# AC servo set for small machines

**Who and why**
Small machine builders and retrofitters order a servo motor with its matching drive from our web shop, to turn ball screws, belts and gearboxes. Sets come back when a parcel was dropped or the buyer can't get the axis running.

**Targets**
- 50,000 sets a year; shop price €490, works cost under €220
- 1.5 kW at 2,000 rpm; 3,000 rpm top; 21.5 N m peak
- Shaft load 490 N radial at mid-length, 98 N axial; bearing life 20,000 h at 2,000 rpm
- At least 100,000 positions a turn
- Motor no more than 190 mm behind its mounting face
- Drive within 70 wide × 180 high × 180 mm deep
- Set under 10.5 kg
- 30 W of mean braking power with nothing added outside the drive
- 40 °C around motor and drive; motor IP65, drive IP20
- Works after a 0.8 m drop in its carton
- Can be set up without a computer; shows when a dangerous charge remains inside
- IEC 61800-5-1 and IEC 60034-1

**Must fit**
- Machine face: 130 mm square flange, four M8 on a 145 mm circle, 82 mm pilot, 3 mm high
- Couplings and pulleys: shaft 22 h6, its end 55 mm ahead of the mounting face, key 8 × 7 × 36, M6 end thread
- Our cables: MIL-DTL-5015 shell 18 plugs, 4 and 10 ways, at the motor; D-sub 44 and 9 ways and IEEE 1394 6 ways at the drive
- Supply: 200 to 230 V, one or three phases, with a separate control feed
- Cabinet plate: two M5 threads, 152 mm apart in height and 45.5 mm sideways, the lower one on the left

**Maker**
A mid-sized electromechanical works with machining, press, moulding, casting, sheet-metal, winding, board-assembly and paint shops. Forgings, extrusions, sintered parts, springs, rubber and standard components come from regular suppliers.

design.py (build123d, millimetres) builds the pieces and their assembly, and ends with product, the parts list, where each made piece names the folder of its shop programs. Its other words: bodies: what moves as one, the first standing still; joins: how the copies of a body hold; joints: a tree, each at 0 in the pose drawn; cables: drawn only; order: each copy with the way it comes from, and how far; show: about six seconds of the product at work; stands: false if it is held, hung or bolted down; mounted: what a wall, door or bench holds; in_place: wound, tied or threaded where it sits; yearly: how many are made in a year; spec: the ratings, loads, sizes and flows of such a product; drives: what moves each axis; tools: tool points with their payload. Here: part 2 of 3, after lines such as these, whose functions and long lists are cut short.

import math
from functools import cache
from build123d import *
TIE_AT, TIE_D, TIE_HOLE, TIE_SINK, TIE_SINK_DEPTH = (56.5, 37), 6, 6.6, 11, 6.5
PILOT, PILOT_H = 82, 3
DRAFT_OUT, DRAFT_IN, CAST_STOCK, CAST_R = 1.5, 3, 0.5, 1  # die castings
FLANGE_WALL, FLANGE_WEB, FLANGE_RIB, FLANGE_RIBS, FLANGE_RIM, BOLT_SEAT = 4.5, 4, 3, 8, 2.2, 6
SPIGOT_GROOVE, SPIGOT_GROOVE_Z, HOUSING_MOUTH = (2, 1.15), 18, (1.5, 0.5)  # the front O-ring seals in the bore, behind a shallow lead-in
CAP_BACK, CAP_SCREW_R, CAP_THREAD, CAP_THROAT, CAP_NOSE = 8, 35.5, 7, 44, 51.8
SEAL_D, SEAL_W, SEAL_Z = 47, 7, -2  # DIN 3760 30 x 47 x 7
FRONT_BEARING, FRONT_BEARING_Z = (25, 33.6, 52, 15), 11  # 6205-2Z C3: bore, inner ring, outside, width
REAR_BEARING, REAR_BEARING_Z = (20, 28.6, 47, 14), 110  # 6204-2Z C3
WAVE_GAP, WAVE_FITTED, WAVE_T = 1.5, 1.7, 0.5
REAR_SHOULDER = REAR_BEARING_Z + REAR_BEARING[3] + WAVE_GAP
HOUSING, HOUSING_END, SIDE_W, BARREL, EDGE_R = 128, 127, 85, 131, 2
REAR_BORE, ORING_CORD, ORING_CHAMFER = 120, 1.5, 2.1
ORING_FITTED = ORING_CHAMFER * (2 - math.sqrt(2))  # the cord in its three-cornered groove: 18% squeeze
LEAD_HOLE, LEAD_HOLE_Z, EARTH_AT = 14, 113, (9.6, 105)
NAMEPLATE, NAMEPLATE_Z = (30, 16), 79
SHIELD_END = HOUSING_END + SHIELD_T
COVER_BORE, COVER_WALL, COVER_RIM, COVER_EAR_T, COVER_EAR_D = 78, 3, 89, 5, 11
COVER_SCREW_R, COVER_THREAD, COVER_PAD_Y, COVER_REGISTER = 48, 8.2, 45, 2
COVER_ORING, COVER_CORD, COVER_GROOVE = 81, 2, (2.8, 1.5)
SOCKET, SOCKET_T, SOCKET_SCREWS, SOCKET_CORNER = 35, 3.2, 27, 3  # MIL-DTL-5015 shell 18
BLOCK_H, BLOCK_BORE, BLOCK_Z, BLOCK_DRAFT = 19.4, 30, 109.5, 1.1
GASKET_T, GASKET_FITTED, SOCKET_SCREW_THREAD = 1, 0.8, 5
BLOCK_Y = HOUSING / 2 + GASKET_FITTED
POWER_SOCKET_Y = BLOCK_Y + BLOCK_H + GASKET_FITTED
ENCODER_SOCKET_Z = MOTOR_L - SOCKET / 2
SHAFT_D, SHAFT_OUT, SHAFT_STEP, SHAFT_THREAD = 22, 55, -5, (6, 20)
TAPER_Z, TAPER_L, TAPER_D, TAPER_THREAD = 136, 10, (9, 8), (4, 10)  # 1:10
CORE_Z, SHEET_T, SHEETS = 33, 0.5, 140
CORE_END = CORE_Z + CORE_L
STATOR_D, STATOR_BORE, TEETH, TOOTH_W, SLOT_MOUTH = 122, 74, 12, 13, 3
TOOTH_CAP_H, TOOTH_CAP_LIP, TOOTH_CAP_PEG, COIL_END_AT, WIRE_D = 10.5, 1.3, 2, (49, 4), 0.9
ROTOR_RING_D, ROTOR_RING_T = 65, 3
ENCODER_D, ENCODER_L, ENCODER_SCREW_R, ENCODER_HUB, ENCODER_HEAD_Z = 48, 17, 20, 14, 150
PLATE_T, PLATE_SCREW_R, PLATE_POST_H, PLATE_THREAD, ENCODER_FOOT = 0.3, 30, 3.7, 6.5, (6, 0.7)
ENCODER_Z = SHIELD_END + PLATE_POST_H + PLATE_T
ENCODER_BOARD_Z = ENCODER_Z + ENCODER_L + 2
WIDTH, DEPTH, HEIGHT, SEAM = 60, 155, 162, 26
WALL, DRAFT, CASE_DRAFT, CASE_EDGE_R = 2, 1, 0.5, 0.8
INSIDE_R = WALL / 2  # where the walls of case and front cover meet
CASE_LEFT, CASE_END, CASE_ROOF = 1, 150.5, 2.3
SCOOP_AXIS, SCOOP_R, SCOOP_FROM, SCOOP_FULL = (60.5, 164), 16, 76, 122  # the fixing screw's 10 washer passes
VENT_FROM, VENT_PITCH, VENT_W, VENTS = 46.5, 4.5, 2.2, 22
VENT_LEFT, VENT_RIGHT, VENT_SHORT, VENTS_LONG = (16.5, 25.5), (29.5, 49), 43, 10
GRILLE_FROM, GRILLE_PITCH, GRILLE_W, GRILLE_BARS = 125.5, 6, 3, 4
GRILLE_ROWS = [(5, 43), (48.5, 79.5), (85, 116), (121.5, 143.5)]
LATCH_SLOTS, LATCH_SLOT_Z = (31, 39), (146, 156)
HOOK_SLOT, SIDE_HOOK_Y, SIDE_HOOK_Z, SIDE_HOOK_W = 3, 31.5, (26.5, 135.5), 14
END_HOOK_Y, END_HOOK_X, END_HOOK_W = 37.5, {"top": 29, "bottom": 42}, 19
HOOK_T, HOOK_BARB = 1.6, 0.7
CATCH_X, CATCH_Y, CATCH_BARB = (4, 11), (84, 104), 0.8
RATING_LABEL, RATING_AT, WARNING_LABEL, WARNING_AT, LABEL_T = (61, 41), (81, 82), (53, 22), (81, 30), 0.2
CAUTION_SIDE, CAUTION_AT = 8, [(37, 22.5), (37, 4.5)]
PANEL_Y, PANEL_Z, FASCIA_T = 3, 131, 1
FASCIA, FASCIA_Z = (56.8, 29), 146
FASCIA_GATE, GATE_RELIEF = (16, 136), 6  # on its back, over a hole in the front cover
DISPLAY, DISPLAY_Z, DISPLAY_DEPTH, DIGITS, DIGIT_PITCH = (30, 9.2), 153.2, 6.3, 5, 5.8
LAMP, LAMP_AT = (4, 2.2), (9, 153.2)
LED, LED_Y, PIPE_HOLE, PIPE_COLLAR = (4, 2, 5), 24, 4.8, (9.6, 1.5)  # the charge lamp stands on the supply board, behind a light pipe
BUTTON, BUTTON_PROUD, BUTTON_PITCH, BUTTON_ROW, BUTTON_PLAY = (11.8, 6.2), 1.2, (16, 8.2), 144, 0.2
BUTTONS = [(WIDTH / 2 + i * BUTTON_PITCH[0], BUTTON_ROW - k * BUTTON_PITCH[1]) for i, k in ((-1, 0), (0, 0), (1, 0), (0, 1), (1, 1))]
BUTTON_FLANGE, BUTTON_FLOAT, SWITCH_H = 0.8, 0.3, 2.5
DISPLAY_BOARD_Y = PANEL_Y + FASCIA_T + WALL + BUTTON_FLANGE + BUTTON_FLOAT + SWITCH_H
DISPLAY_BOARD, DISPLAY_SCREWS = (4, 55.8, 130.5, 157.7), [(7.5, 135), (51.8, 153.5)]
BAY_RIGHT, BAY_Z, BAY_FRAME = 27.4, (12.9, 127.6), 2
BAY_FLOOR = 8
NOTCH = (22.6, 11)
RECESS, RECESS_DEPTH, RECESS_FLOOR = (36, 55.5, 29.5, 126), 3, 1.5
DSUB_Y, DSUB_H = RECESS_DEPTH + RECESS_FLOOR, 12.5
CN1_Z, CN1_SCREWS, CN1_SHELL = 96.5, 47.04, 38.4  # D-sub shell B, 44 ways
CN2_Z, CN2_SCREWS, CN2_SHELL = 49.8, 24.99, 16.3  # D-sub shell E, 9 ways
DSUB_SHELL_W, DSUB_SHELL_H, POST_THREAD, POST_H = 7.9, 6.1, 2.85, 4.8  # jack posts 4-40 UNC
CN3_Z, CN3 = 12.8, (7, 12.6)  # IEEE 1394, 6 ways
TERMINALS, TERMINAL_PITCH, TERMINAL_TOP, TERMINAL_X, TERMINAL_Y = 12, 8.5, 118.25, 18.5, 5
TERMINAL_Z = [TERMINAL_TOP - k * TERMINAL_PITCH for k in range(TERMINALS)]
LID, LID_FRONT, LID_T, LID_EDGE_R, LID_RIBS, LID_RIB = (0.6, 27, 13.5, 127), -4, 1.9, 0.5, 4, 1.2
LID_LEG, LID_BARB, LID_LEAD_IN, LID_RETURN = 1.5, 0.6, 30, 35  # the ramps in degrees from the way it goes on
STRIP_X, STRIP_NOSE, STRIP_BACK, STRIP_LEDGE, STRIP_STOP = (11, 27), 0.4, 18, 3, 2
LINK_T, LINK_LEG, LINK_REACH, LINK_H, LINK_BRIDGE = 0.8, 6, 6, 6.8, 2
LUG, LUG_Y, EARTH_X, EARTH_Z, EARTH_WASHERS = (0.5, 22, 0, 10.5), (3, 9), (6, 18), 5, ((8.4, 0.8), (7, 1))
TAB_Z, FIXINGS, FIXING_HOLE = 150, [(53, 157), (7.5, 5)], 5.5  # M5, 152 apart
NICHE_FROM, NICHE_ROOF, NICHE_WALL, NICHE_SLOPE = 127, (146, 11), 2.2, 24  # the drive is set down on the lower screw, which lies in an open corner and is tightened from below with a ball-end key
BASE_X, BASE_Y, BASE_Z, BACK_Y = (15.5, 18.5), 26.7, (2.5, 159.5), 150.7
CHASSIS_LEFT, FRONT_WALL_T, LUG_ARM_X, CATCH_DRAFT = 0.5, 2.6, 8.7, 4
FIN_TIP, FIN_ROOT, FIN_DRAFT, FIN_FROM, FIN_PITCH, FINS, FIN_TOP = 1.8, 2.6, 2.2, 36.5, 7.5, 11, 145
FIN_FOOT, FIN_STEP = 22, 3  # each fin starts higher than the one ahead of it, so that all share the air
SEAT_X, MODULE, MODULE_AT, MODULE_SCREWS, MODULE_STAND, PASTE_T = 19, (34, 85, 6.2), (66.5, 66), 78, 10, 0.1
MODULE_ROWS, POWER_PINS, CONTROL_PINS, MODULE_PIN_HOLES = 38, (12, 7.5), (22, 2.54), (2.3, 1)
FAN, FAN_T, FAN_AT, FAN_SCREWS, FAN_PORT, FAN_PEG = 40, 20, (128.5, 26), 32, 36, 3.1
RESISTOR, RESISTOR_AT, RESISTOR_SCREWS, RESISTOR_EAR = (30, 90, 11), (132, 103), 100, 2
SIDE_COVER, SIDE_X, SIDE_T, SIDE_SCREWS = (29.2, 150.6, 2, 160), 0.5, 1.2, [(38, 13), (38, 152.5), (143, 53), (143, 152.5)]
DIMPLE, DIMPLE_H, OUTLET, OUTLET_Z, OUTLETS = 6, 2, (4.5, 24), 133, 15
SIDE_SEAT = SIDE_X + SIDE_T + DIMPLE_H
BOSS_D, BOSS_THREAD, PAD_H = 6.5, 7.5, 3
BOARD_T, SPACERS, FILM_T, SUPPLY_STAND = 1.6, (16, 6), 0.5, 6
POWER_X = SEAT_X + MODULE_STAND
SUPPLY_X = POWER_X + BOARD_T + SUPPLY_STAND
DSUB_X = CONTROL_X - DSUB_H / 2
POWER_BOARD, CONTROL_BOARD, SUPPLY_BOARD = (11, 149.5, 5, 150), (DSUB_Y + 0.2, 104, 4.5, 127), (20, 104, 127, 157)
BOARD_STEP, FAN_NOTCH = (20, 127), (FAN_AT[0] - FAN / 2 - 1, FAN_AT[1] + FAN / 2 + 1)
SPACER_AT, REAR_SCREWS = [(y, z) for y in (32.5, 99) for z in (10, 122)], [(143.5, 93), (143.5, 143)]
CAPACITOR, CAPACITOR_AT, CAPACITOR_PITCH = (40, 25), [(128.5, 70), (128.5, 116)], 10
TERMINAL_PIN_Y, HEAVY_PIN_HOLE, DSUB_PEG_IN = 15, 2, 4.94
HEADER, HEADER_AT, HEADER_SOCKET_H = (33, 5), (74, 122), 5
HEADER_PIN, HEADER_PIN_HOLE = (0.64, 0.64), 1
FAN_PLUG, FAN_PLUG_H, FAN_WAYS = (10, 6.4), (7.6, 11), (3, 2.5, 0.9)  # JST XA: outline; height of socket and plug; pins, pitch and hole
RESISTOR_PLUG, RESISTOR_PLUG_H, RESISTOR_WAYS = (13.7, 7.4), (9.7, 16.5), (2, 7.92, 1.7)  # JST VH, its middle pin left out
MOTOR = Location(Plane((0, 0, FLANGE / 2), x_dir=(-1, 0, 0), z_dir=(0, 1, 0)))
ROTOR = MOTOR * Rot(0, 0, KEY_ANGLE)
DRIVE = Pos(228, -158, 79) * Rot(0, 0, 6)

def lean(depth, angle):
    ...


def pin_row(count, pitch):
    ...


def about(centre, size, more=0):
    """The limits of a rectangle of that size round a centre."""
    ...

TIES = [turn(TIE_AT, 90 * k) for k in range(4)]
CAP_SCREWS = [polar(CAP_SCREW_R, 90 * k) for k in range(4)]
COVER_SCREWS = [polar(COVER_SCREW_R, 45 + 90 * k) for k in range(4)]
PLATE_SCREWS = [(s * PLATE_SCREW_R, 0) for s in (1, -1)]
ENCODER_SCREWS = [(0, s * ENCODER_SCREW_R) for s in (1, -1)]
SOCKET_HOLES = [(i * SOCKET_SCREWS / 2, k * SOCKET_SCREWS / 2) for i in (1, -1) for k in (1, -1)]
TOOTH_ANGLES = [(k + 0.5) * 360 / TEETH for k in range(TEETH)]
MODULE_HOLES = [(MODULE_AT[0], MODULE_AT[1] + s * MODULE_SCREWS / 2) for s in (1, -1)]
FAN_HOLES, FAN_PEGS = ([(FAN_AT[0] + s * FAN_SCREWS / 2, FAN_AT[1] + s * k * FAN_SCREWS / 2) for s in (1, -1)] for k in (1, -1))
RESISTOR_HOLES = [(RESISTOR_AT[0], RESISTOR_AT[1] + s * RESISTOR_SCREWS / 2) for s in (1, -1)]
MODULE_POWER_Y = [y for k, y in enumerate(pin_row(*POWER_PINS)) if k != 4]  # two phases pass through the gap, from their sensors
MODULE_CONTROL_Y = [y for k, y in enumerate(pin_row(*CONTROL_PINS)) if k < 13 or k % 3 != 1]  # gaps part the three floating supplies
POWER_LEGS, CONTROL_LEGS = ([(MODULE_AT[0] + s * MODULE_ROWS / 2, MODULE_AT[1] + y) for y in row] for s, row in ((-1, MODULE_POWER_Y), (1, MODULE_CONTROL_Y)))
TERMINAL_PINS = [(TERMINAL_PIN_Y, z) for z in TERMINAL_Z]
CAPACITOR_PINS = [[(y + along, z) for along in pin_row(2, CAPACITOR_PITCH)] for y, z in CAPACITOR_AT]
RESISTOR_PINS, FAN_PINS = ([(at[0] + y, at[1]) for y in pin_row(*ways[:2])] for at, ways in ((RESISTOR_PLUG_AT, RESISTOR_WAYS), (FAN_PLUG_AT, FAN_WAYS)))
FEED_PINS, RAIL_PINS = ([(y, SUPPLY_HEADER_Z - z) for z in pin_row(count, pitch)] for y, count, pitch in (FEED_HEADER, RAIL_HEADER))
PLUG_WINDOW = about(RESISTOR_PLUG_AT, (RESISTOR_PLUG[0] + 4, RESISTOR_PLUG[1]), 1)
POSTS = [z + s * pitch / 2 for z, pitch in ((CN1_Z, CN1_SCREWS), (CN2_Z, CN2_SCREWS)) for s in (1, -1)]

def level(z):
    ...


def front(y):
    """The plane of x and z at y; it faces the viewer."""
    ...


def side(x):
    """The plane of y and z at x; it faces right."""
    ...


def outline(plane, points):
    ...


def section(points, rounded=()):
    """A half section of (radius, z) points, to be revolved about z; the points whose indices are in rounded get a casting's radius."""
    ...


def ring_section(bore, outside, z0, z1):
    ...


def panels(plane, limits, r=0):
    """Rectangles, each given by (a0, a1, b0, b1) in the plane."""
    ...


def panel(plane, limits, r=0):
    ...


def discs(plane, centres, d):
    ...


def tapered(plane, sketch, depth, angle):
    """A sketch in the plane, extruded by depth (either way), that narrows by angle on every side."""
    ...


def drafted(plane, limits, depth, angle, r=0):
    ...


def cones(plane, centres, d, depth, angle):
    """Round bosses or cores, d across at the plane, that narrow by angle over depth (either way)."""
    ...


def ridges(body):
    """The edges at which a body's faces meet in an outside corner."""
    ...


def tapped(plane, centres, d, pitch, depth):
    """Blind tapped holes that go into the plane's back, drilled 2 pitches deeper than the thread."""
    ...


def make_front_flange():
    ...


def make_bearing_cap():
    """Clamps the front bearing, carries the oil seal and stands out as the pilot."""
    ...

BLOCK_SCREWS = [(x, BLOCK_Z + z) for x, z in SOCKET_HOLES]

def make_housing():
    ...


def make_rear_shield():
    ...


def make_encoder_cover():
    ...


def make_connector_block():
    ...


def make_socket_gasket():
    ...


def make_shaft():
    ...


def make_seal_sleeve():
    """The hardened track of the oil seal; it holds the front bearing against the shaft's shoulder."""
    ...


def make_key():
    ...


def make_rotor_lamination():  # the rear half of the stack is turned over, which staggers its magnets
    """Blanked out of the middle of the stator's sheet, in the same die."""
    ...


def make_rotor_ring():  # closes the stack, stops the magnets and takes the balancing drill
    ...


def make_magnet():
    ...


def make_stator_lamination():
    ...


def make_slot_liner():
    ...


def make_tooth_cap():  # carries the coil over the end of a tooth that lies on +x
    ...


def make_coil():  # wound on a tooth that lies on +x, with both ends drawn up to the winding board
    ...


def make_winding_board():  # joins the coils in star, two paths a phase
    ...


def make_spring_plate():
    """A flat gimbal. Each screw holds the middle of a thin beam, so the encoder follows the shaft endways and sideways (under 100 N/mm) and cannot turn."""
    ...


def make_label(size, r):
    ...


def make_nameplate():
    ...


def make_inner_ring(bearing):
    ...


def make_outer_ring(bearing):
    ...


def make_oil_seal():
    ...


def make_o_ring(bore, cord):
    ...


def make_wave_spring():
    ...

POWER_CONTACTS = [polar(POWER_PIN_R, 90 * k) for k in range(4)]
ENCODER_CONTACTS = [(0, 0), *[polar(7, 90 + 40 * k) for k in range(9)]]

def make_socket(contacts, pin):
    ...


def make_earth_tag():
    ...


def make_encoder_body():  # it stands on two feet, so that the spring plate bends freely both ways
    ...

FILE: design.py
def make_encoder_hub():  # with its code disc
    hub, head = ENCODER_HUB / 2, ENCODER_HEAD_Z - TAPER_Z
    with BuildPart() as part:
        revolve(section([(TAPER_D[0] / 2, 0), (hub, 0), (hub, 12), (19, 12), (19, 13), (hub, 13), (hub, head), (2.2, head), (2.2, TAPER_L + 1), (TAPER_D[1] / 2, TAPER_L + 1), (TAPER_D[1] / 2, TAPER_L)]), Axis.Z)
    return part.part


def make_encoder_board():  # with its chips and the lead's socket
    with BuildPart() as board:
        revolve(ring_section(10, ENCODER_D - 1, 0, BOARD_T), Axis.Z)
        extrude(panels(level(BOARD_T), [(-18, -9, -5, 4), (8, 15, -9, 3), (-5, 4, -18, -11)]), 1.4)
        extrude(panel(level(BOARD_T), (-6, 6, 13, 19)), 4)
    return board.part


def make_cap_screw(d, length):
    head, key = {3: (5.5, 2.5), 4: (7, 3), 6: (10, 5)}[d]
    with BuildPart() as screw:
        revolve(section([(0, -length), (d * 0.4, -length), (d / 2, d * 0.1 - length), (d / 2, 0), (head / 2, 0), (head / 2, d * 0.9), (head * 0.45, d), (0, d)]), Axis.Z)
        with BuildSketch(level(d)):
            RegularPolygon(key / 2, 6, major_radius=False)
        extrude(amount=-d * 0.55, mode=Mode.SUBTRACT)
    return screw.part


def make_pan_screw(d, length):
    head, high = {2.2: (4, 1.6), 3: (5.6, 2.4), 4: (7, 2.6)}[d]
    with BuildPart() as screw:
        revolve(section([(0, -length), (d * 0.38, -length), (d / 2, d * 0.12 - length), (d / 2, 0), (head / 2, 0), (head / 2, high * 0.45), (head * 0.42, high * 0.8), (head * 0.28, high), (0, high)]), Axis.Z)
        extrude(panels(level(high), [about((0, 0), (head * 0.55, d * 0.22)), about((0, 0), (d * 0.22, head * 0.55))]), -high * 0.6, mode=Mode.SUBTRACT)
    return screw.part


# ---- Drive: chassis and mouldings ----
FIN_Y = [FIN_FROM + k * FIN_PITCH for k in range(FINS)]


def catch_outline(plane, low):
    """A ledge on the chassis with the barb that the case snaps over, in x and z."""
    top, crest = HEIGHT - CASE_ROOF + lean(WIDTH - WALL - CATCH_X[0], CASE_DRAFT), CATCH_X[0] + 0.1
    points = [(BASE_X[0] + 1, top - 4), (BASE_X[0] + 1, BASE_Z[1] - 0.2), (CATCH_X[1] - 1, top - 0.2), (crest + 2, top + CATCH_BARB - 0.1), (crest, top + CATCH_BARB), (crest, top - 0.2), (crest - 2, top - 0.3), (crest - 2, top - 3.3)]
    return outline(plane, [(x, HEIGHT - z if low else z) for x, z in points])


def rooted(body, x, into):
    """A fin or boss that stands on the base at x, with a radius round its root."""
    size = body.bounding_box()
    with BuildPart() as foot:
        add(body)
        extrude(panel(side(x), (size.min.Y - 0.9, size.max.Y + 0.9, size.min.Z - 0.9, size.max.Z + 0.9)), into)
        fillet([edge for face in foot.faces().filter_by(Axis.X) for root in face.inner_wires() for edge in root.edges()], 0.8)
    return foot.part


def catch_width():
    return drafted(side(BASE_X[0] + 1), (CATCH_Y[0] + 0.2, CATCH_Y[1] - 0.2, -30, HEIGHT + 30), -BASE_X[0], CATCH_DRAFT)


def niche_roof(more=0, start=0):
    """The line, in y and z, over the lower fixing screw: from the underside up to the back plate."""
    y, z = NICHE_ROOF[0] - lean(more, NICHE_SLOPE / 2), NICHE_ROOF[1] + more
    return [(y - lean(z - BASE_Z[0] - start, 90 - NICHE_SLOPE), BASE_Z[0] + start), (y, z), (DEPTH - 1, z)]


def chassis_casting():
    """Base with front wall and fins to the left and bosses to the right, back plate with its tab, and earth lug; stock stands on the module's seat, the bosses, the back and the lug."""
    (left, right), stock = BASE_X, CAST_STOCK
    with BuildPart() as chassis:
        add(drafted(side(left), (BASE_Y, DEPTH, *BASE_Z), right - left, DRAFT_IN))
        add(drafted(side(left), (BASE_Y, BASE_Y + FRONT_WALL_T, *BASE_Z), CHASSIS_LEFT - left, DRAFT_IN - 0.3))
        add(drafted(side(left), (BACK_Y, DEPTH, *BASE_Z), CHASSIS_LEFT - left, DRAFT_OUT))
        fillet([edge for edge in chassis.edges().filter_by(Axis.Z) if abs(edge.center().X - left) < 0.1 and BASE_Y + 1 < edge.center().Y < BACK_Y + 1], CAST_R)
        back = (BACK_Y, DEPTH + stock / 2 + lean(WIDTH - left, DRAFT), 0, HEIGHT)
        add(drafted(side(left), back, CHASSIS_LEFT - left, DRAFT_OUT))
        add(drafted(side(left), back, WIDTH - left, DRAFT))
        fillet([edge for edge in chassis.edges().filter_by(Axis.Z) if abs(edge.center().X - right) < 0.1 and abs(edge.center().Y - BACK_Y) < 1], CAST_R)
        extrude(panel(side(WIDTH - WALL - 0.1), (BACK_Y - 1, DEPTH + 4, -1, TAB_Z)), 3, mode=Mode.SUBTRACT)
        # Earth lug on its arm
        add(drafted(side(left), (LUG_Y[1] - 1, BASE_Y + 2, BASE_Z[0], LUG[3] - 0.5), LUG_ARM_X - left, DRAFT_IN))
        for x in LUG[:2]:
            add(drafted(side(left), (LUG_Y[0] - 1.5 * stock, LUG_Y[1], *LUG[2:]), x - left, DRAFT_OUT + 0.3))
        # In the air duct: fins, the wall round the lower fixing screw, and posts for the side cover
        for k, y in enumerate(FIN_Y):
            add(rooted(drafted(side(left), (y - FIN_ROOT / 2, y + FIN_ROOT / 2, FIN_FOOT + k * FIN_STEP, FIN_TOP), FIN_TIP - left, FIN_DRAFT), left, 1))
        under, over = niche_roof(-0.4), niche_roof(NICHE_WALL, NICHE_WALL)
        add(tapered(side(left), outline(side(left), [(over[0][0], BASE_Z[0]), *under, *over[::-1]]), FIN_TIP - left, FIN_DRAFT))
        add([rooted(post, left, 1) for post in cones(side(left), SIDE_SCREWS, BOSS_D + 0.5, SIDE_SEAT - left, FIN_DRAFT)])
        for low in (False, True):
            with BuildPart():
                extrude(catch_outline(front(CATCH_Y[1]), low), CATCH_Y[1] - CATCH_Y[0])
                add(catch_width(), mode=Mode.INTERSECT)
        # Seat, bosses, pads and the fan's pegs
        add(drafted(side(right), about(MODULE_AT, MODULE[:2], 1), SEAT_X + stock - right, 10, 2))
        bosses = cones(side(right), SPACER_AT + REAR_SCREWS, BOSS_D + 1, POWER_X + stock - right, 2.4) + cones(side(right), RESISTOR_HOLES, BOSS_D + 0.5, PAD_H, 5)
        add([rooted(boss, right, -1) for boss in bosses])
        add(cones(side(left), MODULE_HOLES + FAN_HOLES, BOSS_D, -PAD_H, 5))
        add(cones(side(right), FAN_PEGS, FAN_PEG, PAD_H, DRAFT_IN))
        # The fan's port, and the window through which the resistor is plugged in
        add(cones(side(left), [FAN_AT], FAN_PORT + 0.6, right - left, 6), mode=Mode.SUBTRACT)
        add(drafted(side(left), PLUG_WINDOW, right - left, 6, 1.5), mode=Mode.SUBTRACT)
    return chassis.part


def from_left(x):
    """The plane of -y and z at x; it faces left."""
    return Plane((x, 0, 0), x_dir=(0, -1, 0), z_dir=(-1, 0, 0))


def make_chassis():
    with BuildPart() as chassis:
        add(chassis_casting())
        extrude(panel(side(0), (LUG_Y[0], DEPTH, -1, HEIGHT + 1)), WIDTH + 1, mode=Mode.INTERSECT)
        extrude(panel(side(SEAT_X), about(MODULE_AT, MODULE[:2], 2)), 1, mode=Mode.SUBTRACT)
        extrude(discs(side(POWER_X), SPACER_AT + REAR_SCREWS, BOSS_D + 2), 1, mode=Mode.SUBTRACT)
        add(tapped(side(POWER_X), SPACER_AT + REAR_SCREWS, 3, 0.5, BOSS_THREAD), mode=Mode.SUBTRACT)
        extrude(discs(side(BASE_X[0] - PAD_H), MODULE_HOLES + FAN_HOLES + RESISTOR_HOLES, 3), BASE_X[1] - BASE_X[0] + 2 * PAD_H, mode=Mode.SUBTRACT)
        add(tapped(from_left(SIDE_SEAT), [(-y, z) for y, z in SIDE_SCREWS], 3, 0.5, BOSS_THREAD), mode=Mode.SUBTRACT)
        extrude(discs(front(LUG_Y[0]), [(x, EARTH_Z) for x in EARTH_X], 4), LUG_Y[0] - LUG_Y[1], mode=Mode.SUBTRACT)
        extrude(discs(front(DEPTH), FIXINGS, FIXING_HOLE), DEPTH - BACK_Y, mode=Mode.SUBTRACT)
        x, z = FIXINGS[1]
        extrude(panel(front(DEPTH), (x - FIXING_HOLE / 2, x + FIXING_HOLE / 2, -1, z)), DEPTH - BACK_Y, mode=Mode.SUBTRACT)
    return chassis.part


OUTLET_AT = [(FIN_FROM + (k - 0.5) * FIN_PITCH, OUTLET_Z) for k in range(OUTLETS)]


def side_cover_outline():
    y0, y1, z0, z1 = SIDE_COVER
    foot, knee, _ = niche_roof()
    with BuildSketch() as blank:
        add(outline(Plane.XY, [(y0, z0), (foot[0] - lean(foot[1] - z0, 90 - NICHE_SLOPE), z0), knee, (y1, knee[1]), (y1, z1), (y0, z1)]))
        fillet(blank.vertices(), 1.5)
    return blank.sketch


def make_side_cover():  # in y and z
    """Closes the fins to a duct, and shuts in the braking resistor with its leads. The air leaves by the slots at the top; the screws lie flush in dimples."""
    with BuildPart() as cover:
        extrude(side_cover_outline(), SIDE_T)
        add(cones(level(SIDE_T), SIDE_SCREWS, DIMPLE + 2 * DIMPLE_H, DIMPLE_H, 45))
        add(cones(Plane.XY, SIDE_SCREWS, DIMPLE + 2 * DIMPLE_H, DIMPLE_H, 45), mode=Mode.SUBTRACT)
        extrude(discs(Plane.XY, SIDE_SCREWS, 3.4), SIDE_T + DIMPLE_H, mode=Mode.SUBTRACT)
        with BuildSketch():
            with Locations(*OUTLET_AT):
                SlotOverall(OUTLET[1], OUTLET[0], rotation=90)
        extrude(amount=SIDE_T, mode=Mode.SUBTRACT)
    return cover.part


def scoop(more=0, end=DEPTH):
    """The hollow at the upper rear corner through which the fixing screw is reached."""
    radius = ((SCOOP_FULL - SCOOP_FROM) ** 2 + (SCOOP_R - 1) ** 2) / (2 * (SCOOP_R - 1))
    nose = SCOOP_FULL - math.sqrt((radius + more) ** 2 - (radius - SCOOP_R) ** 2)
    with BuildPart() as hollow:
        with BuildSketch(level(SCOOP_AXIS[1])):
            with BuildLine():
                wall = Polyline((SCOOP_AXIS[0], nose), (SCOOP_AXIS[0], end), (SCOOP_AXIS[0] + SCOOP_R + more, end), (SCOOP_AXIS[0] + SCOOP_R + more, SCOOP_FULL))
                TangentArc(wall @ 1, wall @ 0, tangent=(0, -1))
            make_face()
        revolve(axis=Axis((SCOOP_AXIS[0], 0, SCOOP_AXIS[1]), (0, 1, 0)))
    return hollow.part


def case_room(y0, y1, left=CASE_LEFT - 1):
    """The inside of the case, which opens toward the left."""
    inner, spread = WIDTH - WALL, lean(WIDTH - WALL - left, CASE_DRAFT)
    with BuildPart() as room:
        extrude(outline(front(y1), [(left, CASE_ROOF - spread), (inner, CASE_ROOF), (inner, HEIGHT - CASE_ROOF), (left, HEIGHT - CASE_ROOF + spread)]), y1 - y0)
        fillet(room.edges().filter_by(Axis.Y).group_by(Axis.X)[-1], INSIDE_R)
    return room.part


def make_case():
    rows = [VENT_FROM + k * VENT_PITCH for k in range(VENTS)]
    with BuildPart() as case:
        extrude(panel(front(DEPTH), (CASE_LEFT, WIDTH, 0, HEIGHT)), DEPTH - SEAM)
        fillet(case.edges().filter_by(Axis.Y).group_by(Axis.X)[-1], CASE_EDGE_R)
        with BuildPart(mode=Mode.SUBTRACT):
            add(case_room(SEAM, DEPTH))
            add(scoop(WALL, DEPTH + 1), mode=Mode.SUBTRACT)
        add(scoop(0, DEPTH + 1), mode=Mode.SUBTRACT)
        extrude(panels(front(DEPTH), [(0, WIDTH - WALL, -1, HEIGHT + 1), (0, WIDTH + 1, TAB_Z - 0.3, HEIGHT + 1)]), DEPTH - CASE_END, mode=Mode.SUBTRACT)
        for end, z, inward in (("top", HEIGHT, -1), ("bottom", 0, 1)):
            vents = [(*span, y - VENT_W / 2, y + VENT_W / 2) for k, y in enumerate(rows) for span in (VENT_LEFT, (VENT_RIGHT[0], VENT_SHORT) if end == "top" and k >= VENTS_LONG else VENT_RIGHT)]
            windows = [(*CATCH_X, *CATCH_Y), (END_HOOK_X[end] - END_HOOK_W / 2, END_HOOK_X[end] + END_HOOK_W / 2, END_HOOK_Y, END_HOOK_Y + HOOK_SLOT)]
            extrude(panels(level(z), vents + windows), inward * CASE_ROOF, mode=Mode.SUBTRACT)
        extrude(panel(Plane.XY, (0, BASE_X[0], NICHE_FROM, DEPTH)), CASE_ROOF, mode=Mode.SUBTRACT)
        grille = [(y - GRILLE_W / 2, y + GRILLE_W / 2, *row) for y in (GRILLE_FROM + k * GRILLE_PITCH for k in range(GRILLE_BARS)) for row in GRILLE_ROWS]
        latches = [(y - HOOK_SLOT / 2, y + HOOK_SLOT / 2, *LATCH_SLOT_Z) for y in LATCH_SLOTS]
        hooks = [(SIDE_HOOK_Y, SIDE_HOOK_Y + HOOK_SLOT, z - SIDE_HOOK_W / 2, z + SIDE_HOOK_W / 2) for z in SIDE_HOOK_Z]
        extrude(panels(side(WIDTH), grille + latches + hooks), -WALL, mode=Mode.SUBTRACT)
    return case.part


def front_form(inset):
    """The front cover as a solid, less inset all round; with inset it is the room inside."""
    floor = inset * RECESS_FLOOR / WALL
    with BuildPart() as form:
        add(drafted(front(SEAM), (inset, WIDTH - inset, inset, HEIGHT - inset), SEAM - inset, DRAFT, 0 if inset else CASE_EDGE_R))
        if not inset:  # raised frame round the terminal bay
            edge, wide = lean(SEAM, DRAFT), BAY_RIGHT + WALL + 0.6
            loft([panel(front(0), (edge, wide, NOTCH[1] - 0.3, BAY_Z[1] + WALL)), panel(front(-BAY_FRAME), (edge + 0.1, wide - 1.2, NOTCH[1] + 0.3, BAY_Z[1] + 1.2))], ruled=True)
        deep = PANEL_Y + (inset and FASCIA_T + inset)
        extrude(outline(side(-1), [(inset, PANEL_Z - 1.4 - inset), (deep, PANEL_Z - inset / 2), (deep, HEIGHT + 1), (-1, HEIGHT + 1), (-1, PANEL_Z - 1.4 - inset)]), WIDTH + 2, mode=Mode.SUBTRACT)
        with BuildPart(mode=Mode.SUBTRACT) as bay:
            add(drafted(front(BAY_FLOOR + inset), (-5, BAY_RIGHT + inset, BAY_Z[0] - inset * 1.5, BAY_Z[1] + inset * 1.25), BAY_FLOOR + 5, -DRAFT))
            if not inset:
                fillet(bay.edges().filter_by(Axis.X).group_by(Axis.Y)[-1], INSIDE_R)
        add(drafted(front(SEAM), (-5, NOTCH[0] - 0.3 + inset, -5, NOTCH[1] - 0.3 + inset), SEAM + 3, -CASE_DRAFT, 0 if inset else INSIDE_R), mode=Mode.SUBTRACT)
        x0, x1, z0, z1 = RECESS
        add(drafted(front(RECESS_DEPTH + floor), (x0 + 0.6 - inset, x1 - 0.6 + 3 * inset, z0 + 0.6 - inset, z1 - 0.6 + 2 * inset), RECESS_DEPTH + floor + 1, -12, 1.5), mode=Mode.SUBTRACT)
    return form.part


def hook_places():
    """For each hook of the front cover: its plane (x across it, z outward, on the case's inner face), its width and where it catches."""
    sides = [(Plane((WIDTH - WALL, 0, z), x_dir=(0, 0, -1), z_dir=(1, 0, 0)), SIDE_HOOK_W, SIDE_HOOK_Y) for z in SIDE_HOOK_Z]
    top = Plane((END_HOOK_X["top"], 0, HEIGHT - CASE_ROOF + 0.1), x_dir=(1, 0, 0), z_dir=(0, 0, 1))
    bottom = Plane((END_HOOK_X["bottom"], 0, CASE_ROOF), x_dir=(-1, 0, 0), z_dir=(0, 0, -1))
    return sides + [(top, END_HOOK_W, END_HOOK_Y), (bottom, END_HOOK_W, END_HOOK_Y)]


def hook(width, catch):
    tip, half = catch + HOOK_SLOT, width / 2 - 0.3
    profile = [(SEAM, 0.6), (SEAM, -0.05), (catch + 0.05, -0.05), (catch + 0.05, HOOK_BARB), (catch + 0.8, HOOK_BARB - 0.05), (tip, -0.3), (tip, 0.25 - HOOK_T), (SEAM, -HOOK_T), (0, -HOOK_T * 1.18), (0, 0.6)]
    with BuildPart() as tongue:
        extrude(outline(side(-half - 1), profile), 2 * half + 2)
        add(drafted(front(0), (-half - 0.3, half + 0.3, -5, 5), -tip - 1, CASE_DRAFT + 0.1), mode=Mode.INTERSECT)
    return tongue.part


def dsub_outline(plane, length, more=0):
    """The D of a socket that stands upright round the plane's origin."""
    x, y = DSUB_SHELL_W / 2 + more, length / 2 + more
    with BuildSketch(plane) as sketch:
        add(outline(Plane.XY, [(-x, -y), (x, lean(2 * x, 10) - y), (x, y - lean(2 * x, 10)), (-x, y)]))
        fillet(sketch.vertices(), 2.4 + more)
    return sketch.sketch


def cn3_outline(plane, more=0):
    x, y = CN3[0] / 2 + more, CN3[1] / 2 + more
    return outline(plane, [(0.8 - x, -y), (x - 0.8, -y), (x, 0.8 - y), (x, y - 2.6), (x - 2, y), (2 - x, y), (-x, y - 2.6), (-x, 0.8 - y)])


def facing(x, y, z):
    return Plane((x, y, z), x_dir=(1, 0, 0), z_dir=(0, -1, 0))


def panel_windows(plane):
    windows = [about((WIDTH / 2, DISPLAY_Z), DISPLAY, 0.1), about(LAMP_AT, LAMP, 0.1)] + [about(at, BUTTON, BUTTON_PLAY) for at in BUTTONS]
    return panels(plane, windows, 0.4)


def make_front_cover():
    with BuildPart() as cover:
        add(front_form(0))
        with BuildPart(mode=Mode.SUBTRACT) as room:
            add(front_form(WALL))
            fillet([edge for edge in ridges(room.part) if edge.center().Y < SEAM - 0.1], INSIDE_R)
        for plane, width, catch in hook_places():
            add(plane.location * hook(width, catch))
        with BuildPart(mode=Mode.INTERSECT):
            add(front_form(0))
            extrude(panel(front(SEAM), (0, WIDTH, 0, HEIGHT)), -SEAM)
        add(cones(front(PANEL_Y + FASCIA_T + WALL), DISPLAY_SCREWS, 4.8, PANEL_Y + FASCIA_T + WALL - DISPLAY_BOARD_Y, DRAFT))
        extrude(discs(front(DISPLAY_BOARD_Y), DISPLAY_SCREWS, 1.75), DISPLAY_BOARD_Y, mode=Mode.SUBTRACT)
        extrude(panel(front(PANEL_Y + FASCIA_T), about((WIDTH / 2, FASCIA_Z), FASCIA, 0.1), 0.6), FASCIA_T + 1, mode=Mode.SUBTRACT)
        extrude(panel_windows(front(PANEL_Y + FASCIA_T + WALL)), WALL, mode=Mode.SUBTRACT)
        extrude(discs(front(PANEL_Y + FASCIA_T + WALL), [FASCIA_GATE], GATE_RELIEF), WALL, mode=Mode.SUBTRACT)
        extrude(panel(front(BAY_FLOOR + WALL), (STRIP_X[0] - 0.3, STRIP_X[1] + 0.2, LID[2] + LID_T - 0.1, LID[3] - LID_T + 0.1)), WALL, mode=Mode.SUBTRACT)
        for z, shell in ((CN1_Z, CN1_SHELL), (CN2_Z, CN2_SHELL)):
            extrude(panel(front(DSUB_Y), about((DSUB_X, z), (DSUB_SHELL_W + 2.4, shell + 2.4)), 1), RECESS_FLOOR, mode=Mode.SUBTRACT)
        extrude(discs(front(DSUB_Y), [(DSUB_X, z) for z in POSTS], 3.1), RECESS_FLOOR, mode=Mode.SUBTRACT)
        extrude(cn3_outline(facing(DSUB_X, WALL, CN3_Z), 1.6), WALL, mode=Mode.SUBTRACT)
        extrude(panel(front(WALL), about((DSUB_X, CN3_Z + 0.5), (4.4, 19.5))), WALL, mode=Mode.SUBTRACT)
    return cover.part


def make_fascia():
    with BuildPart() as fascia:
        extrude(panel(front(PANEL_Y + FASCIA_T), about((WIDTH / 2, FASCIA_Z), FASCIA), 0.5), FASCIA_T)
        extrude(panel_windows(front(PANEL_Y + FASCIA_T)), FASCIA_T, mode=Mode.SUBTRACT)
    return fascia.part


def make_button():
    high = WALL + FASCIA_T + BUTTON_PROUD
    with BuildPart() as button:
        add(drafted(Plane.XY, about((0, 0), BUTTON), high, DRAFT, 0.6))
        fillet(button.faces().sort_by(Axis.Z)[-1].edges(), 0.4)
        extrude(panel(Plane.XY, about((0, 0), (BUTTON[0] + 2.4, BUTTON[1] + 1.2)), 0.8), -BUTTON_FLANGE)
    return button.part


def make_terminal_cover():
    """Clips into a groove at each end of the terminal strip, and is pulled off by a corner; the wires leave by its open left side."""
    x0, x1, z0, z1 = LID
    inner, root, start = LID_FRONT + LID_T, z1 - LID_T, STRIP_LEDGE - 0.1
    crest = start + lean(LID_BARB, 90 - LID_RETURN)
    tip = crest + 0.3 + lean(LID_BARB + 0.3, 90 - LID_LEAD_IN)
    # The legs are set in from the ends, and have 1 to spread in the bay
    leg = [(inner, root + LID_LEG), (tip, root + LID_LEG), (tip, root + 0.3), (crest + 0.3, root - LID_BARB), (crest, root - LID_BARB), (start, root), (inner + 0.5, root), (inner, root - 0.5)]
    half = [(LID_FRONT, z1 - 0.6), (LID_FRONT + 0.6, z1), (inner, z1), *leg]
    with BuildPart() as cover:
        add(tapered(side(x1), outline(side(x1), half + [(y, z0 + z1 - z) for y, z in half[::-1]]), x0 - x1, CASE_DRAFT))
        fillet(cover.faces().sort_by(Axis.X)[-1].edges().sort_by(Axis.Y)[0], LID_EDGE_R)
        thinned = lean(x1 - x0, CASE_DRAFT)
        add(drafted(side(x0), (inner + 1, tip + 1, z0 + LID_T - thinned, root + thinned), STRIP_X[0] + STRIP_STOP + 0.3 - x0, CASE_DRAFT), mode=Mode.SUBTRACT)  # the barbs end at the grooves' stops
        # Ribs: across it, and along its right edge, where it rests on the strip
        for z in pin_row(LID_RIBS, (z1 - z0) / (LID_RIBS + 1)):
            add(drafted(side(x1), about((inner, (z0 + z1) / 2 + z), (2 * LID_RIB, LID_RIB)), x0 + 3 - x1, CASE_DRAFT))
        extrude(panel(side(x1), (inner - 0.5, STRIP_NOSE - 0.05, z0 + 8, z1 - 8)), -LID_RIB)
    return cover.part


def make_terminal_link():
    """Joins P and D for the built-in braking resistor. Its bridge crosses over the barrier on the right of the screws, out of a finger's reach."""
    half = TERMINAL_PITCH / 2
    with BuildPart() as link:
        with BuildSketch(Plane.XZ) as angle:
            Polygon((-LINK_LEG / 2, 0), (LINK_REACH, 0), (LINK_REACH, LINK_H), (LINK_REACH - LINK_T, LINK_H), (LINK_REACH - LINK_T, LINK_T), (-LINK_LEG / 2, LINK_T), align=None)
            for corner, r in (((LINK_REACH, 0), 2 * LINK_T), ((LINK_REACH - LINK_T, LINK_T), LINK_T)):
                fillet([v for v in angle.vertices() if math.dist((v.X, v.Y), corner) < 0.01], r)
        extrude(amount=half + LINK_LEG / 2, both=True)
        extrude(panel(side(-LINK_LEG), (LINK_LEG / 2 - half, half - LINK_LEG / 2, -1, LINK_H - LINK_BRIDGE), LINK_T / 2), LINK_LEG + LINK_REACH, mode=Mode.SUBTRACT)
        extrude(discs(Plane.XY, [(0, s * half) for s in (1, -1)], 3.2), LINK_T, mode=Mode.SUBTRACT)
    return link.part


def make_light_pipe():
    """Runs back from the fascia through the display board, and turns at a 45 degree face toward the charge lamp."""
    (wide, high), (collar, thick), seat = (size - 0.1 for size in LAMP), PIPE_COLLAR, DISPLAY_BOARD_Y + BOARD_T
    x, end = wide / 2, SUPPLY_X - LED[2] - 0.5 - LAMP_AT[0]
    stem = [(x, PANEL_Y), (x, seat), (collar / 2, seat), (collar / 2, seat + thick), (x, seat + thick), (x, LED_Y - x)]
    with BuildPart() as pipe:
        extrude(outline(Plane.XY, stem + [(end, LED_Y - x), (end, LED_Y + x), (x, LED_Y + x)] + [(-a, b) for a, b in stem[::-1]]), high / 2, both=True)
    return pipe.part

def make_power_board():  # in y and z, stepped for the display board and notched for the fan
    y0, y1, z0, z1 = POWER_BOARD
    with BuildPart() as board:
        with BuildSketch() as blank:
            add(outline(Plane.XY, [(y0, z0), (FAN_NOTCH[0], z0), FAN_NOTCH, (y1, FAN_NOTCH[1]), (y1, z1), (BOARD_STEP[0], z1), BOARD_STEP, (y0, BOARD_STEP[1])]))
            fillet(blank.vertices(), 1)
        extrude(amount=BOARD_T)
        extrude(discs(Plane.XY, SPACER_AT + REAR_SCREWS, 3.2), BOARD_T, mode=Mode.SUBTRACT)
        extrude(discs(Plane.XY, MODULE_HOLES, 7), BOARD_T, mode=Mode.SUBTRACT)
        for pins, d in (*zip((POWER_LEGS, CONTROL_LEGS), MODULE_PIN_HOLES), (sum(CAPACITOR_PINS, TERMINAL_PINS), HEAVY_PIN_HOLE), (RESISTOR_PINS, RESISTOR_WAYS[2]), (FAN_PINS, FAN_WAYS[2]), (FEED_PINS + RAIL_PINS, HEADER_PIN_HOLE)):
            extrude(discs(Plane.XY, pins, d), BOARD_T, mode=Mode.SUBTRACT)
    return board.part


def make_supply_board():  # in y and z; it stands over the power board on its two headers
    with BuildPart() as board:
        extrude(panel(Plane.XY, SUPPLY_BOARD, 1), BOARD_T)
        extrude(discs(Plane.XY, FEED_PINS + RAIL_PINS, HEADER_PIN_HOLE), BOARD_T, mode=Mode.SUBTRACT)
    return board.part


def make_control_board():  # in -y and z, its parts facing left
    y0, y1, z0, z1 = CONTROL_BOARD
    with BuildPart() as board:
        extrude(panel(Plane.XY, (-y1, -y0, z0, z1), 1), BOARD_T)
        extrude(discs(Plane.XY, [(-y, z) for y, z in SPACER_AT] + [(-y0 - DSUB_PEG_IN, z) for z in POSTS], 3.2), BOARD_T, mode=Mode.SUBTRACT)
    return board.part


def make_display_board():
    with BuildPart() as board:
        extrude(panel(Plane.XY, DISPLAY_BOARD, 1), BOARD_T)
        extrude(discs(Plane.XY, DISPLAY_SCREWS, 2.4), BOARD_T, mode=Mode.SUBTRACT)
        extrude(discs(Plane.XY, [LAMP_AT], PIPE_HOLE), BOARD_T, mode=Mode.SUBTRACT)
    return board.part


def make_insulating_sheet():
    with BuildPart() as film:
        extrude(panel(Plane.XY, (SPACER_AT[0][0] - 5, CONTROL_BOARD[1] + 1, CONTROL_BOARD[2], CONTROL_BOARD[3] + 1), 2), FILM_T)
        extrude(discs(Plane.XY, SPACER_AT, 3.2), FILM_T, mode=Mode.SUBTRACT)
        extrude(panel(Plane.XY, about(HEADER_AT, HEADER, 1), 1), FILM_T, mode=Mode.SUBTRACT)
    return film.part


def make_rating_label():
    return make_label(RATING_LABEL, 2.5)


def make_warning_label():
    return make_label(WARNING_LABEL, 1.5)


def make_caution_label():
    with BuildPart() as label:
        with BuildSketch() as sign:
            RegularPolygon(CAUTION_SIDE / math.sqrt(3), 3, rotation=90)
            fillet(sign.vertices(), 0.6)
        extrude(amount=LABEL_T)
    return label.part


# ---- Drive: bought parts ----
def make_terminal_strip():
    (x0, x1), z0, z1, nose = STRIP_X, LID[2] + LID_T + 0.1, LID[3] - LID_T - 0.1, STRIP_NOSE
    with BuildPart() as strip:
        extrude(panel(front(STRIP_BACK), (x0, x1, z0, z1)), STRIP_BACK - nose)
        extrude(panel(front(STRIP_BACK), (x1, POWER_X, z0, z1)), STRIP_BACK - POWER_BOARD[0])
        extrude(panels(front(TERMINAL_Y), [(x0, x1 - 2, z - 3.65, z + 3.65) for z in TERMINAL_Z]), TERMINAL_Y - nose, mode=Mode.SUBTRACT)
        extrude(panels(front(BAY_FLOOR - 1), [(x0 + STRIP_STOP, x1, z0, z0 + 1), (x0 + STRIP_STOP, x1, z1 - 1, z1)]), BAY_FLOOR - 1 - STRIP_LEDGE, mode=Mode.SUBTRACT)
        extrude(discs(front(TERMINAL_Y), [(TERMINAL_X, z) for z in TERMINAL_Z], 3), -8, mode=Mode.SUBTRACT)
    return strip.part


def make_dsub_shell(length, screws):
    """Right-angle socket; z = 0 is the face of its flange."""
    with BuildPart() as shell:
        extrude(panel(Plane.XY, about((0, 0), (DSUB_H, screws + 6)), 1), -6)
        extrude(dsub_outline(Plane.XY, length), DSUB_SHELL_H)
        extrude(dsub_outline(Plane.XY, length, -0.7), DSUB_SHELL_H, mode=Mode.SUBTRACT)
        extrude(panel(level(-6), (2 - DSUB_H / 2, DSUB_H / 2, -screws / 2 + 3, screws / 2 - 3)), -6)
        extrude(discs(Plane.XY, [(0, s * screws / 2) for s in (1, -1)], POST_THREAD), -6, mode=Mode.SUBTRACT)
    return shell.part


def make_dsub_insert(length, rows, pitch, spacing):
    ways = [((k - (len(rows) - 1) / 2) * spacing, (i - (count - 1) / 2 + shift) * pitch) for k, (count, shift) in enumerate(rows) for i in range(count)]
    with BuildPart() as insert:
        extrude(dsub_outline(Plane.XY, length, -0.7), DSUB_SHELL_H)
        extrude(discs(level(DSUB_SHELL_H), ways, 1.2), -4, mode=Mode.SUBTRACT)
    return insert.part


def make_spacer(flats, length, thread, stud, depth):
    """Hexagon with a stud below and a tapped hole above."""
    with BuildPart() as spacer:
        with BuildSketch():
            RegularPolygon(flats / 2, 6, major_radius=False)
        extrude(amount=length)
        extrude(discs(Plane.XY, [(0, 0)], thread), -stud)
        extrude(discs(level(length), [(0, 0)], thread), -depth, mode=Mode.SUBTRACT)
    return spacer.part


def make_serial_shell():
    with BuildPart() as shell:
        extrude(cn3_outline(Plane.XY), -14)
        extrude(cn3_outline(Plane.XY, -0.7), -9, mode=Mode.SUBTRACT)
        extrude(panel(level(-DSUB_Y), (0, DSUB_H / 2, -4, 4)), DSUB_Y - 14)
        extrude(cn3_outline(Plane.XY, -0.7), -9, mode=Mode.SUBTRACT)
    return shell.part


def make_serial_insert():
    with BuildPart() as insert:
        extrude(cn3_outline(level(-9), -0.7), 3)
        extrude(panel(level(-6), (-0.8, 0.8, -3.6, 2.8)), 5)
    return insert.part


def digit_segments(plane):
    """The lit figure 8, leaning to the right."""
    def bar(points):
        return [(x + lean(y, 6), y) for x, y in points]
    with BuildSketch(plane) as sketch:
        add(outline(Plane.XY, bar([(-1.5, -3.5), (1.5, -3.5), (2, -3), (2, -0.5), (1.6, 0), (2, 0.5), (2, 3), (1.5, 3.5), (-1.5, 3.5), (-2, 3), (-2, 0.5), (-1.6, 0), (-2, -0.5), (-2, -3)])))
        for low, high in ((-2.6, -0.45), (0.45, 2.6)):
            add(outline(Plane.XY, bar([(-1.1, low), (1.1, low), (1.1, high), (-1.1, high)])), mode=Mode.SUBTRACT)
    return sketch.sketch


DIGIT_X = [(k - (DIGITS - 1) / 2) * DIGIT_PITCH - 0.2 for k in range(DIGITS)]


def make_display_segments():
    """The clear resin that fills the reflector, and shows as five figures with their points."""
    with BuildPart() as segments:
        extrude(panel(level(DISPLAY_DEPTH - 2), about((0, 0), DISPLAY, -0.5)), 1)
        extrude(panels(level(DISPLAY_DEPTH - 2), [about((x + lean(y, 6), y), (1.2, 1.2)) for x in DIGIT_X for y in (-1.5, 1.5)]), 1, mode=Mode.SUBTRACT)
        for x in DIGIT_X:
            extrude(digit_segments(Plane((x, 0, DISPLAY_DEPTH - 1))), 1.1)
        extrude(discs(level(DISPLAY_DEPTH - 1), [(x + 2.5, -3.1) for x in DIGIT_X], 0.9), 1.1)
    return segments.part


def make_display():
    with BuildPart() as display:
        extrude(panel(Plane.XY, about((0, 0), DISPLAY), 0.4), DISPLAY_DEPTH)
        add(make_display_segments(), mode=Mode.SUBTRACT)
    return display.part


def make_block(size, high, r=0):
    with BuildPart() as block:
        extrude(panel(Plane.XY, about((0, 0), size), r), high)
    return block.part


def make_switch():
    with BuildPart() as switch:
        extrude(panel(Plane.XY, about((0, 0), (4.2, 3.2))), SWITCH_H - 0.8)
        extrude(discs(Plane.XY, [(0, 0)], 2.2), SWITCH_H)
    return switch.part


def make_power_module():
    with BuildPart() as module:
        extrude(panel(Plane.XY, about((0, 0), MODULE[:2]), 1.5), MODULE[2])
        for way, pins, wide in ((-1, MODULE_POWER_Y, 2), (1, MODULE_CONTROL_Y, 0.7)):
            x = way * MODULE_ROWS / 2
            extrude(panels(level(3), [about((x - way * 1.5, y), (3.5, wide)) for y in pins]), 0.5)
            extrude(panels(level(3), [about((x, y), (0.5, wide)) for y in pins]), MODULE_STAND + BOARD_T - 2)
        extrude(discs(Plane.XY, [(0, s * MODULE_SCREWS / 2) for s in (1, -1)], 3.3), MODULE[2], mode=Mode.SUBTRACT)
    return module.part


def make_capacitor():
    r, high = CAPACITOR[0] / 2, CAPACITOR[1]
    with BuildPart() as can:
        revolve(section([(0, 0), (r, 0), (r, 2), (r - 0.8, 3), (r, 4), (r, high - 1), (r - 1, high), (r - 4, high), (r - 4, high - 0.3), (0, high - 0.3)]), Axis.Z)
    return can.part


def make_fan():  # draws from inside the case, and blows toward z = 0, through the chassis into the duct
    bore = FAN - 2
    with BuildPart() as fan:
        extrude(panel(Plane.XY, about((0, 0), (FAN, FAN)), 3), FAN_T)
        extrude(discs(Plane.XY, [(0, 0)], bore), FAN_T, mode=Mode.SUBTRACT)
        extrude(discs(Plane.XY, [(0, 0)], bore / 2), FAN_T - 1)
        with BuildSketch():
            for a in (45, 135):
                Rectangle(bore + 1, 1.5, rotation=a)
        extrude(amount=3)
        with PolarLocations(0, 5):
            with Locations((bore / 2 - 6.5, 0, FAN_T / 2 + 1)):
                Box(10, 14, 0.8, rotation=(45, 0, 0))
        with GridLocations(FAN_SCREWS, FAN_SCREWS, 2, 2):
            Hole(1.7)
    return fan.part


def make_plug_socket(size, heights):  # with the ramp for the plug's latch
    edge, seat = size[0] / 2, heights[0]
    with BuildPart() as socket:
        extrude(panel(Plane.XY, about((0, 0), size)), seat)
        extrude(panel(level(seat), about((0, 0), size, -0.8)), 2 - seat, mode=Mode.SUBTRACT)
        extrude(outline(Plane.XZ, [(-edge, seat - 4.8), (-edge - 0.9, seat - 4.8), (-edge - 0.9, seat - 4.3), (-edge, seat - 2.3)]), 0.8, both=True)
    return socket.part


def make_lead_plug(size, heights):  # its latch is pressed at the leads' end
    arm, (seat, high) = -size[0] / 2 - 1, heights
    latch = [(1.2, 1), (0, 1), (0, -4.85), (0.7, -4.85), (0.7, -5.5), (0, -6.8), (-1, -6.8), (-1, high - seat), (0, high - seat), (0, 2), (1.2, 2)]
    with BuildPart() as plug:
        extrude(panel(level(seat), about((0, 0), size)), high - seat)
        extrude(panel(level(seat), about((0, 0), size, -0.9)), 2.5 - seat)
        extrude(outline(Plane.XZ, [(arm + x, seat + z) for x, z in latch]), 1.7, both=True)
    return plug.part


def make_supply_header(count, pitch):  # holds the supply board off the power board
    with BuildPart() as header:
        extrude(panel(Plane.XY, about((0, 0), (2.5, (count - 1) * pitch + 2.5))), SUPPLY_STAND)
        extrude(panels(Plane.XY, [about((0, y), HEADER_PIN) for y in pin_row(count, pitch)]), SUPPLY_STAND, mode=Mode.SUBTRACT)
    return header.part


def make_header_pin():  # soldered into both boards
    with BuildPart() as pin:
        extrude(panel(level(-BOARD_T - 1), about((0, 0), HEADER_PIN)), SUPPLY_STAND + 2 * (BOARD_T + 1))
    return pin.part


def make_earth_screw():
    """With a plain washer and a spring washer, both captive."""
    under = sum(thick for _, thick in EARTH_WASHERS)
    with BuildPart() as screw:
        with Locations((0, 0, under)):
            add(make_pan_screw(4, 8))
        for (d, thick), z in zip(EARTH_WASHERS, (0, EARTH_WASHERS[0][1])):
            extrude(discs(level(z), [(0, 0)], d), thick)
    return screw.part


def make_paste():
    with BuildPart() as paste:
        extrude(panel(Plane.XY, about((0, 0), MODULE[:2]), 1.5), PASTE_T)
        extrude(discs(Plane.XY, [(0, s * MODULE_SCREWS / 2) for s in (1, -1)], 4), PASTE_T, mode=Mode.SUBTRACT)
    return paste.part


def make_resistor():
    with BuildPart() as resistor:
        extrude(panel(Plane.XY, about((0, 0), RESISTOR[:2])), RESISTOR[2])
        extrude(panels(level(RESISTOR[2]), [about((x, 0), (1.5, RESISTOR[1])) for x in pin_row(6, 4.5)]), -1, mode=Mode.SUBTRACT)
        extrude(panel(Plane.XY, about((0, 0), (12, RESISTOR_SCREWS + 9)), 2), RESISTOR_EAR)
        extrude(discs(Plane.XY, [(0, s * RESISTOR_SCREWS / 2) for s in (1, -1)], 3.4), RESISTOR_EAR, mode=Mode.SUBTRACT)
    return resistor.part


def make_grommet(d, wall, lip):
    hole = d / 2
    with BuildPart() as grommet:
        revolve(section([(hole - 1.2, -lip), (hole + lip, -lip), (hole + lip, 0), (hole, 0), (hole, wall), (hole + lip, wall), (hole + lip, wall + lip), (hole - 1.2, wall + lip)]), Axis.Z)
    return grommet.part


# ---- Places of the copies ----
def on_motor(z, at=(0, 0), forward=False):
    return MOTOR * Pos(*at, z) * Rot(180 * forward, 0, 0)


def on_roof(y, z, x=0):
    return MOTOR * Location(Plane((-x, y, z), x_dir=(-1, 0, 0), z_dir=(0, 1, 0)))


def rightward(x, at=(0, 0)):
    return DRIVE * Location(side(x)) * Pos(*at)


def leftward(x, at=(0, 0)):
    return DRIVE * Location(from_left(x)) * Pos(-at[0], at[1])


def forward(y, at=(0, 0)):
    return DRIVE * Location(facing(at[0], y, at[1]))


def rearward(y, at):
    return forward(y, at) * Rot(0, 180, 0)


def rotor_sheet(k):
    return ROTOR * Pos(0, 0, CORE_Z + k * SHEET_T) if k < SHEETS / 2 else ROTOR * Pos(0, 0, CORE_Z + (k + 1) * SHEET_T) * Rot(180, 0, 0)


LINKED = (8, 9)  # terminals P and D
WINDING_Z = CORE_END + TOOTH_CAP_H
ENCODER_SOCKET_Y = COVER_PAD_Y + GASKET_FITTED

if __name__ == "__main__":
    stator_sheet, rotor_lamination, tooth_cap, coil, liner, magnet = make_stator_lamination(), make_rotor_lamination(), make_tooth_cap(), make_coil(), make_slot_liner(), make_magnet()
    gasket, button, caution, switch, capacitor = make_socket_gasket(), make_button(), make_caution_label(), make_switch(), make_capacitor()
    m6, m4, m3 = make_cap_screw(6, 20), make_cap_screw(4, 12), make_cap_screw(3, 10)
    m6_short, pan = make_cap_screw(6, 16), {length: make_pan_screw(3, length) for length in (5, 6, 8, 12, 25, 28)}
    earth_screw, tapping = make_earth_screw(), make_pan_screw(2.2, 6.5)
    post, long_spacer, short_spacer = make_spacer(4.75, POST_H, POST_THREAD, 6, 4), make_spacer(5.5, SPACERS[0], 3, 8, 8), make_spacer(5.5, SPACERS[1], 3, 6, 4.5)
    rotor_ring, ribbon_socket, header_pin = make_rotor_ring(), make_block((12, 4), 2), make_header_pin()
    assembly = Compound(children=[
        MOTOR * make_housing(),  # Housing-1
        MOTOR * make_front_flange(),  # Front flange-1
        MOTOR * make_bearing_cap(),  # Bearing cap-1
        MOTOR * make_rear_shield(),  # Rear shield-1
        MOTOR * make_encoder_cover(),  # Encoder cover-1
        on_roof(BLOCK_Y, BLOCK_Z) * make_connector_block(),  # Connector block-1
        *[on_roof(y - (GASKET_T + GASKET_FITTED) / 2, z) * gasket for y, z in ((BLOCK_Y, BLOCK_Z), (POWER_SOCKET_Y, BLOCK_Z), (ENCODER_SOCKET_Y, ENCODER_SOCKET_Z))],  # Socket gasket
        on_roof(POWER_SOCKET_Y, BLOCK_Z) * make_socket(POWER_CONTACTS, 2.4),  # Power socket-1
        on_roof(ENCODER_SOCKET_Y, ENCODER_SOCKET_Z) * make_socket(ENCODER_CONTACTS, 1.6),  # Encoder socket-1
        on_roof(REAR_BORE / 2 - 0.2, LEAD_HOLE_Z) * make_grommet(LEAD_HOLE, (HOUSING - REAR_BORE) / 2 + 0.2, 0.7),  # Lead grommet-1
        on_roof(HOUSING / 2, NAMEPLATE_Z) * make_nameplate(),  # Nameplate-1
        on_roof(HOUSING / 2, EARTH_AT[1], EARTH_AT[0]) * make_earth_tag(),  # Earth tag-1
        on_roof(HOUSING / 2 + 0.8, EARTH_AT[1], EARTH_AT[0]) * pan[5],  # Earth tag screw-1
        *[on_roof(POWER_SOCKET_Y + SOCKET_T, z, x) * pan[28] for x, z in BLOCK_SCREWS],  # Power socket screw
        *[on_roof(ENCODER_SOCKET_Y + SOCKET_T, ENCODER_SOCKET_Z + z, x) * pan[8] for x, z in SOCKET_HOLES],  # Encoder socket screw
        *[on_motor(TIE_SINK_DEPTH, at, True) * m6 for at in TIES],  # Flange screw
        *[on_motor(SHIELD_END, at) * m6_short for at in TIES],  # Shield screw
        *[on_motor(CAP_BACK + FLANGE_WEB, at) * m3 for at in CAP_SCREWS],  # Cap screw
        *[on_motor(SHIELD_END + COVER_EAR_T, at) * m4 for at in COVER_SCREWS],  # Cover screw
        on_motor(CAP_BACK - ORING_FITTED / 2) * make_o_ring(PILOT - ORING_FITTED - ORING_CORD, ORING_CORD),  # Cap O-ring-1
        on_motor(SPIGOT_GROOVE_Z + SPIGOT_GROOVE[0] / 2) * make_o_ring(STATOR_D - SPIGOT_GROOVE[1] - ORING_CORD, ORING_CORD),  # Front O-ring-1
        on_motor(HOUSING_END - ORING_FITTED / 2) * make_o_ring(REAR_BORE + ORING_FITTED - ORING_CORD, ORING_CORD),  # Rear O-ring-1
        on_motor(SHIELD_END - COVER_GROOVE[1] / 2) * make_o_ring(COVER_ORING, COVER_CORD),  # Cover O-ring-1
        on_motor(SEAL_Z) * make_oil_seal(),  # Oil seal-1
        on_motor(FRONT_BEARING_Z) * make_outer_ring(FRONT_BEARING),  # Front bearing outer-1
        on_motor(REAR_BEARING_Z) * make_outer_ring(REAR_BEARING),  # Rear bearing outer-1
        on_motor(REAR_SHOULDER - WAVE_FITTED) * make_wave_spring(),  # Wave spring-1
        *[on_motor(CORE_Z + k * SHEET_T) * stator_sheet for k in range(SHEETS)],  # Stator lamination
        *[on_motor(CORE_Z) * Rot(0, 0, a + 180 / TEETH) * liner for a in TOOTH_ANGLES],  # Slot liner
        *[on_motor(z) * Rot(0, 0, a) * Rot(flip, 0, 0) * tooth_cap for z, flip in ((CORE_Z, 180), (CORE_END, 0)) for a in TOOTH_ANGLES],  # Tooth cap
        *[on_motor(CORE_Z) * Rot(0, 0, a) * coil for a in TOOTH_ANGLES],  # Stator coil
        on_motor(WINDING_Z) * make_winding_board(),  # Winding board-1
        on_motor(ENCODER_Z - PLATE_T) * make_spring_plate(),  # Spring plate-1
        on_motor(ENCODER_Z) * make_encoder_body(),  # Encoder body-1
        on_motor(ENCODER_BOARD_Z) * make_encoder_board(),  # Encoder board-1
        *[on_motor(ENCODER_Z, at) * pan[6] for at in PLATE_SCREWS],  # Plate screw
        *[on_motor(ENCODER_Z - PLATE_T, at, True) * pan[6] for at in ENCODER_SCREWS],  # Encoder screw
        ROTOR * make_shaft(),  # Shaft-1
        ROTOR * make_key(),  # Shaft key-1
        ROTOR * Pos(0, 0, SHAFT_STEP) * make_seal_sleeve(),  # Seal sleeve-1
        ROTOR * Pos(0, 0, FRONT_BEARING_Z) * make_inner_ring(FRONT_BEARING),  # Front bearing inner-1
        ROTOR * Pos(0, 0, REAR_BEARING_Z) * make_inner_ring(REAR_BEARING),  # Rear bearing inner-1
        *[rotor_sheet(k) * rotor_lamination for k in range(SHEETS)],  # Rotor lamination
        *[ROTOR * Pos(0, 0, z) * rotor_ring for z in (CORE_Z - ROTOR_RING_T, CORE_END)],  # Rotor ring
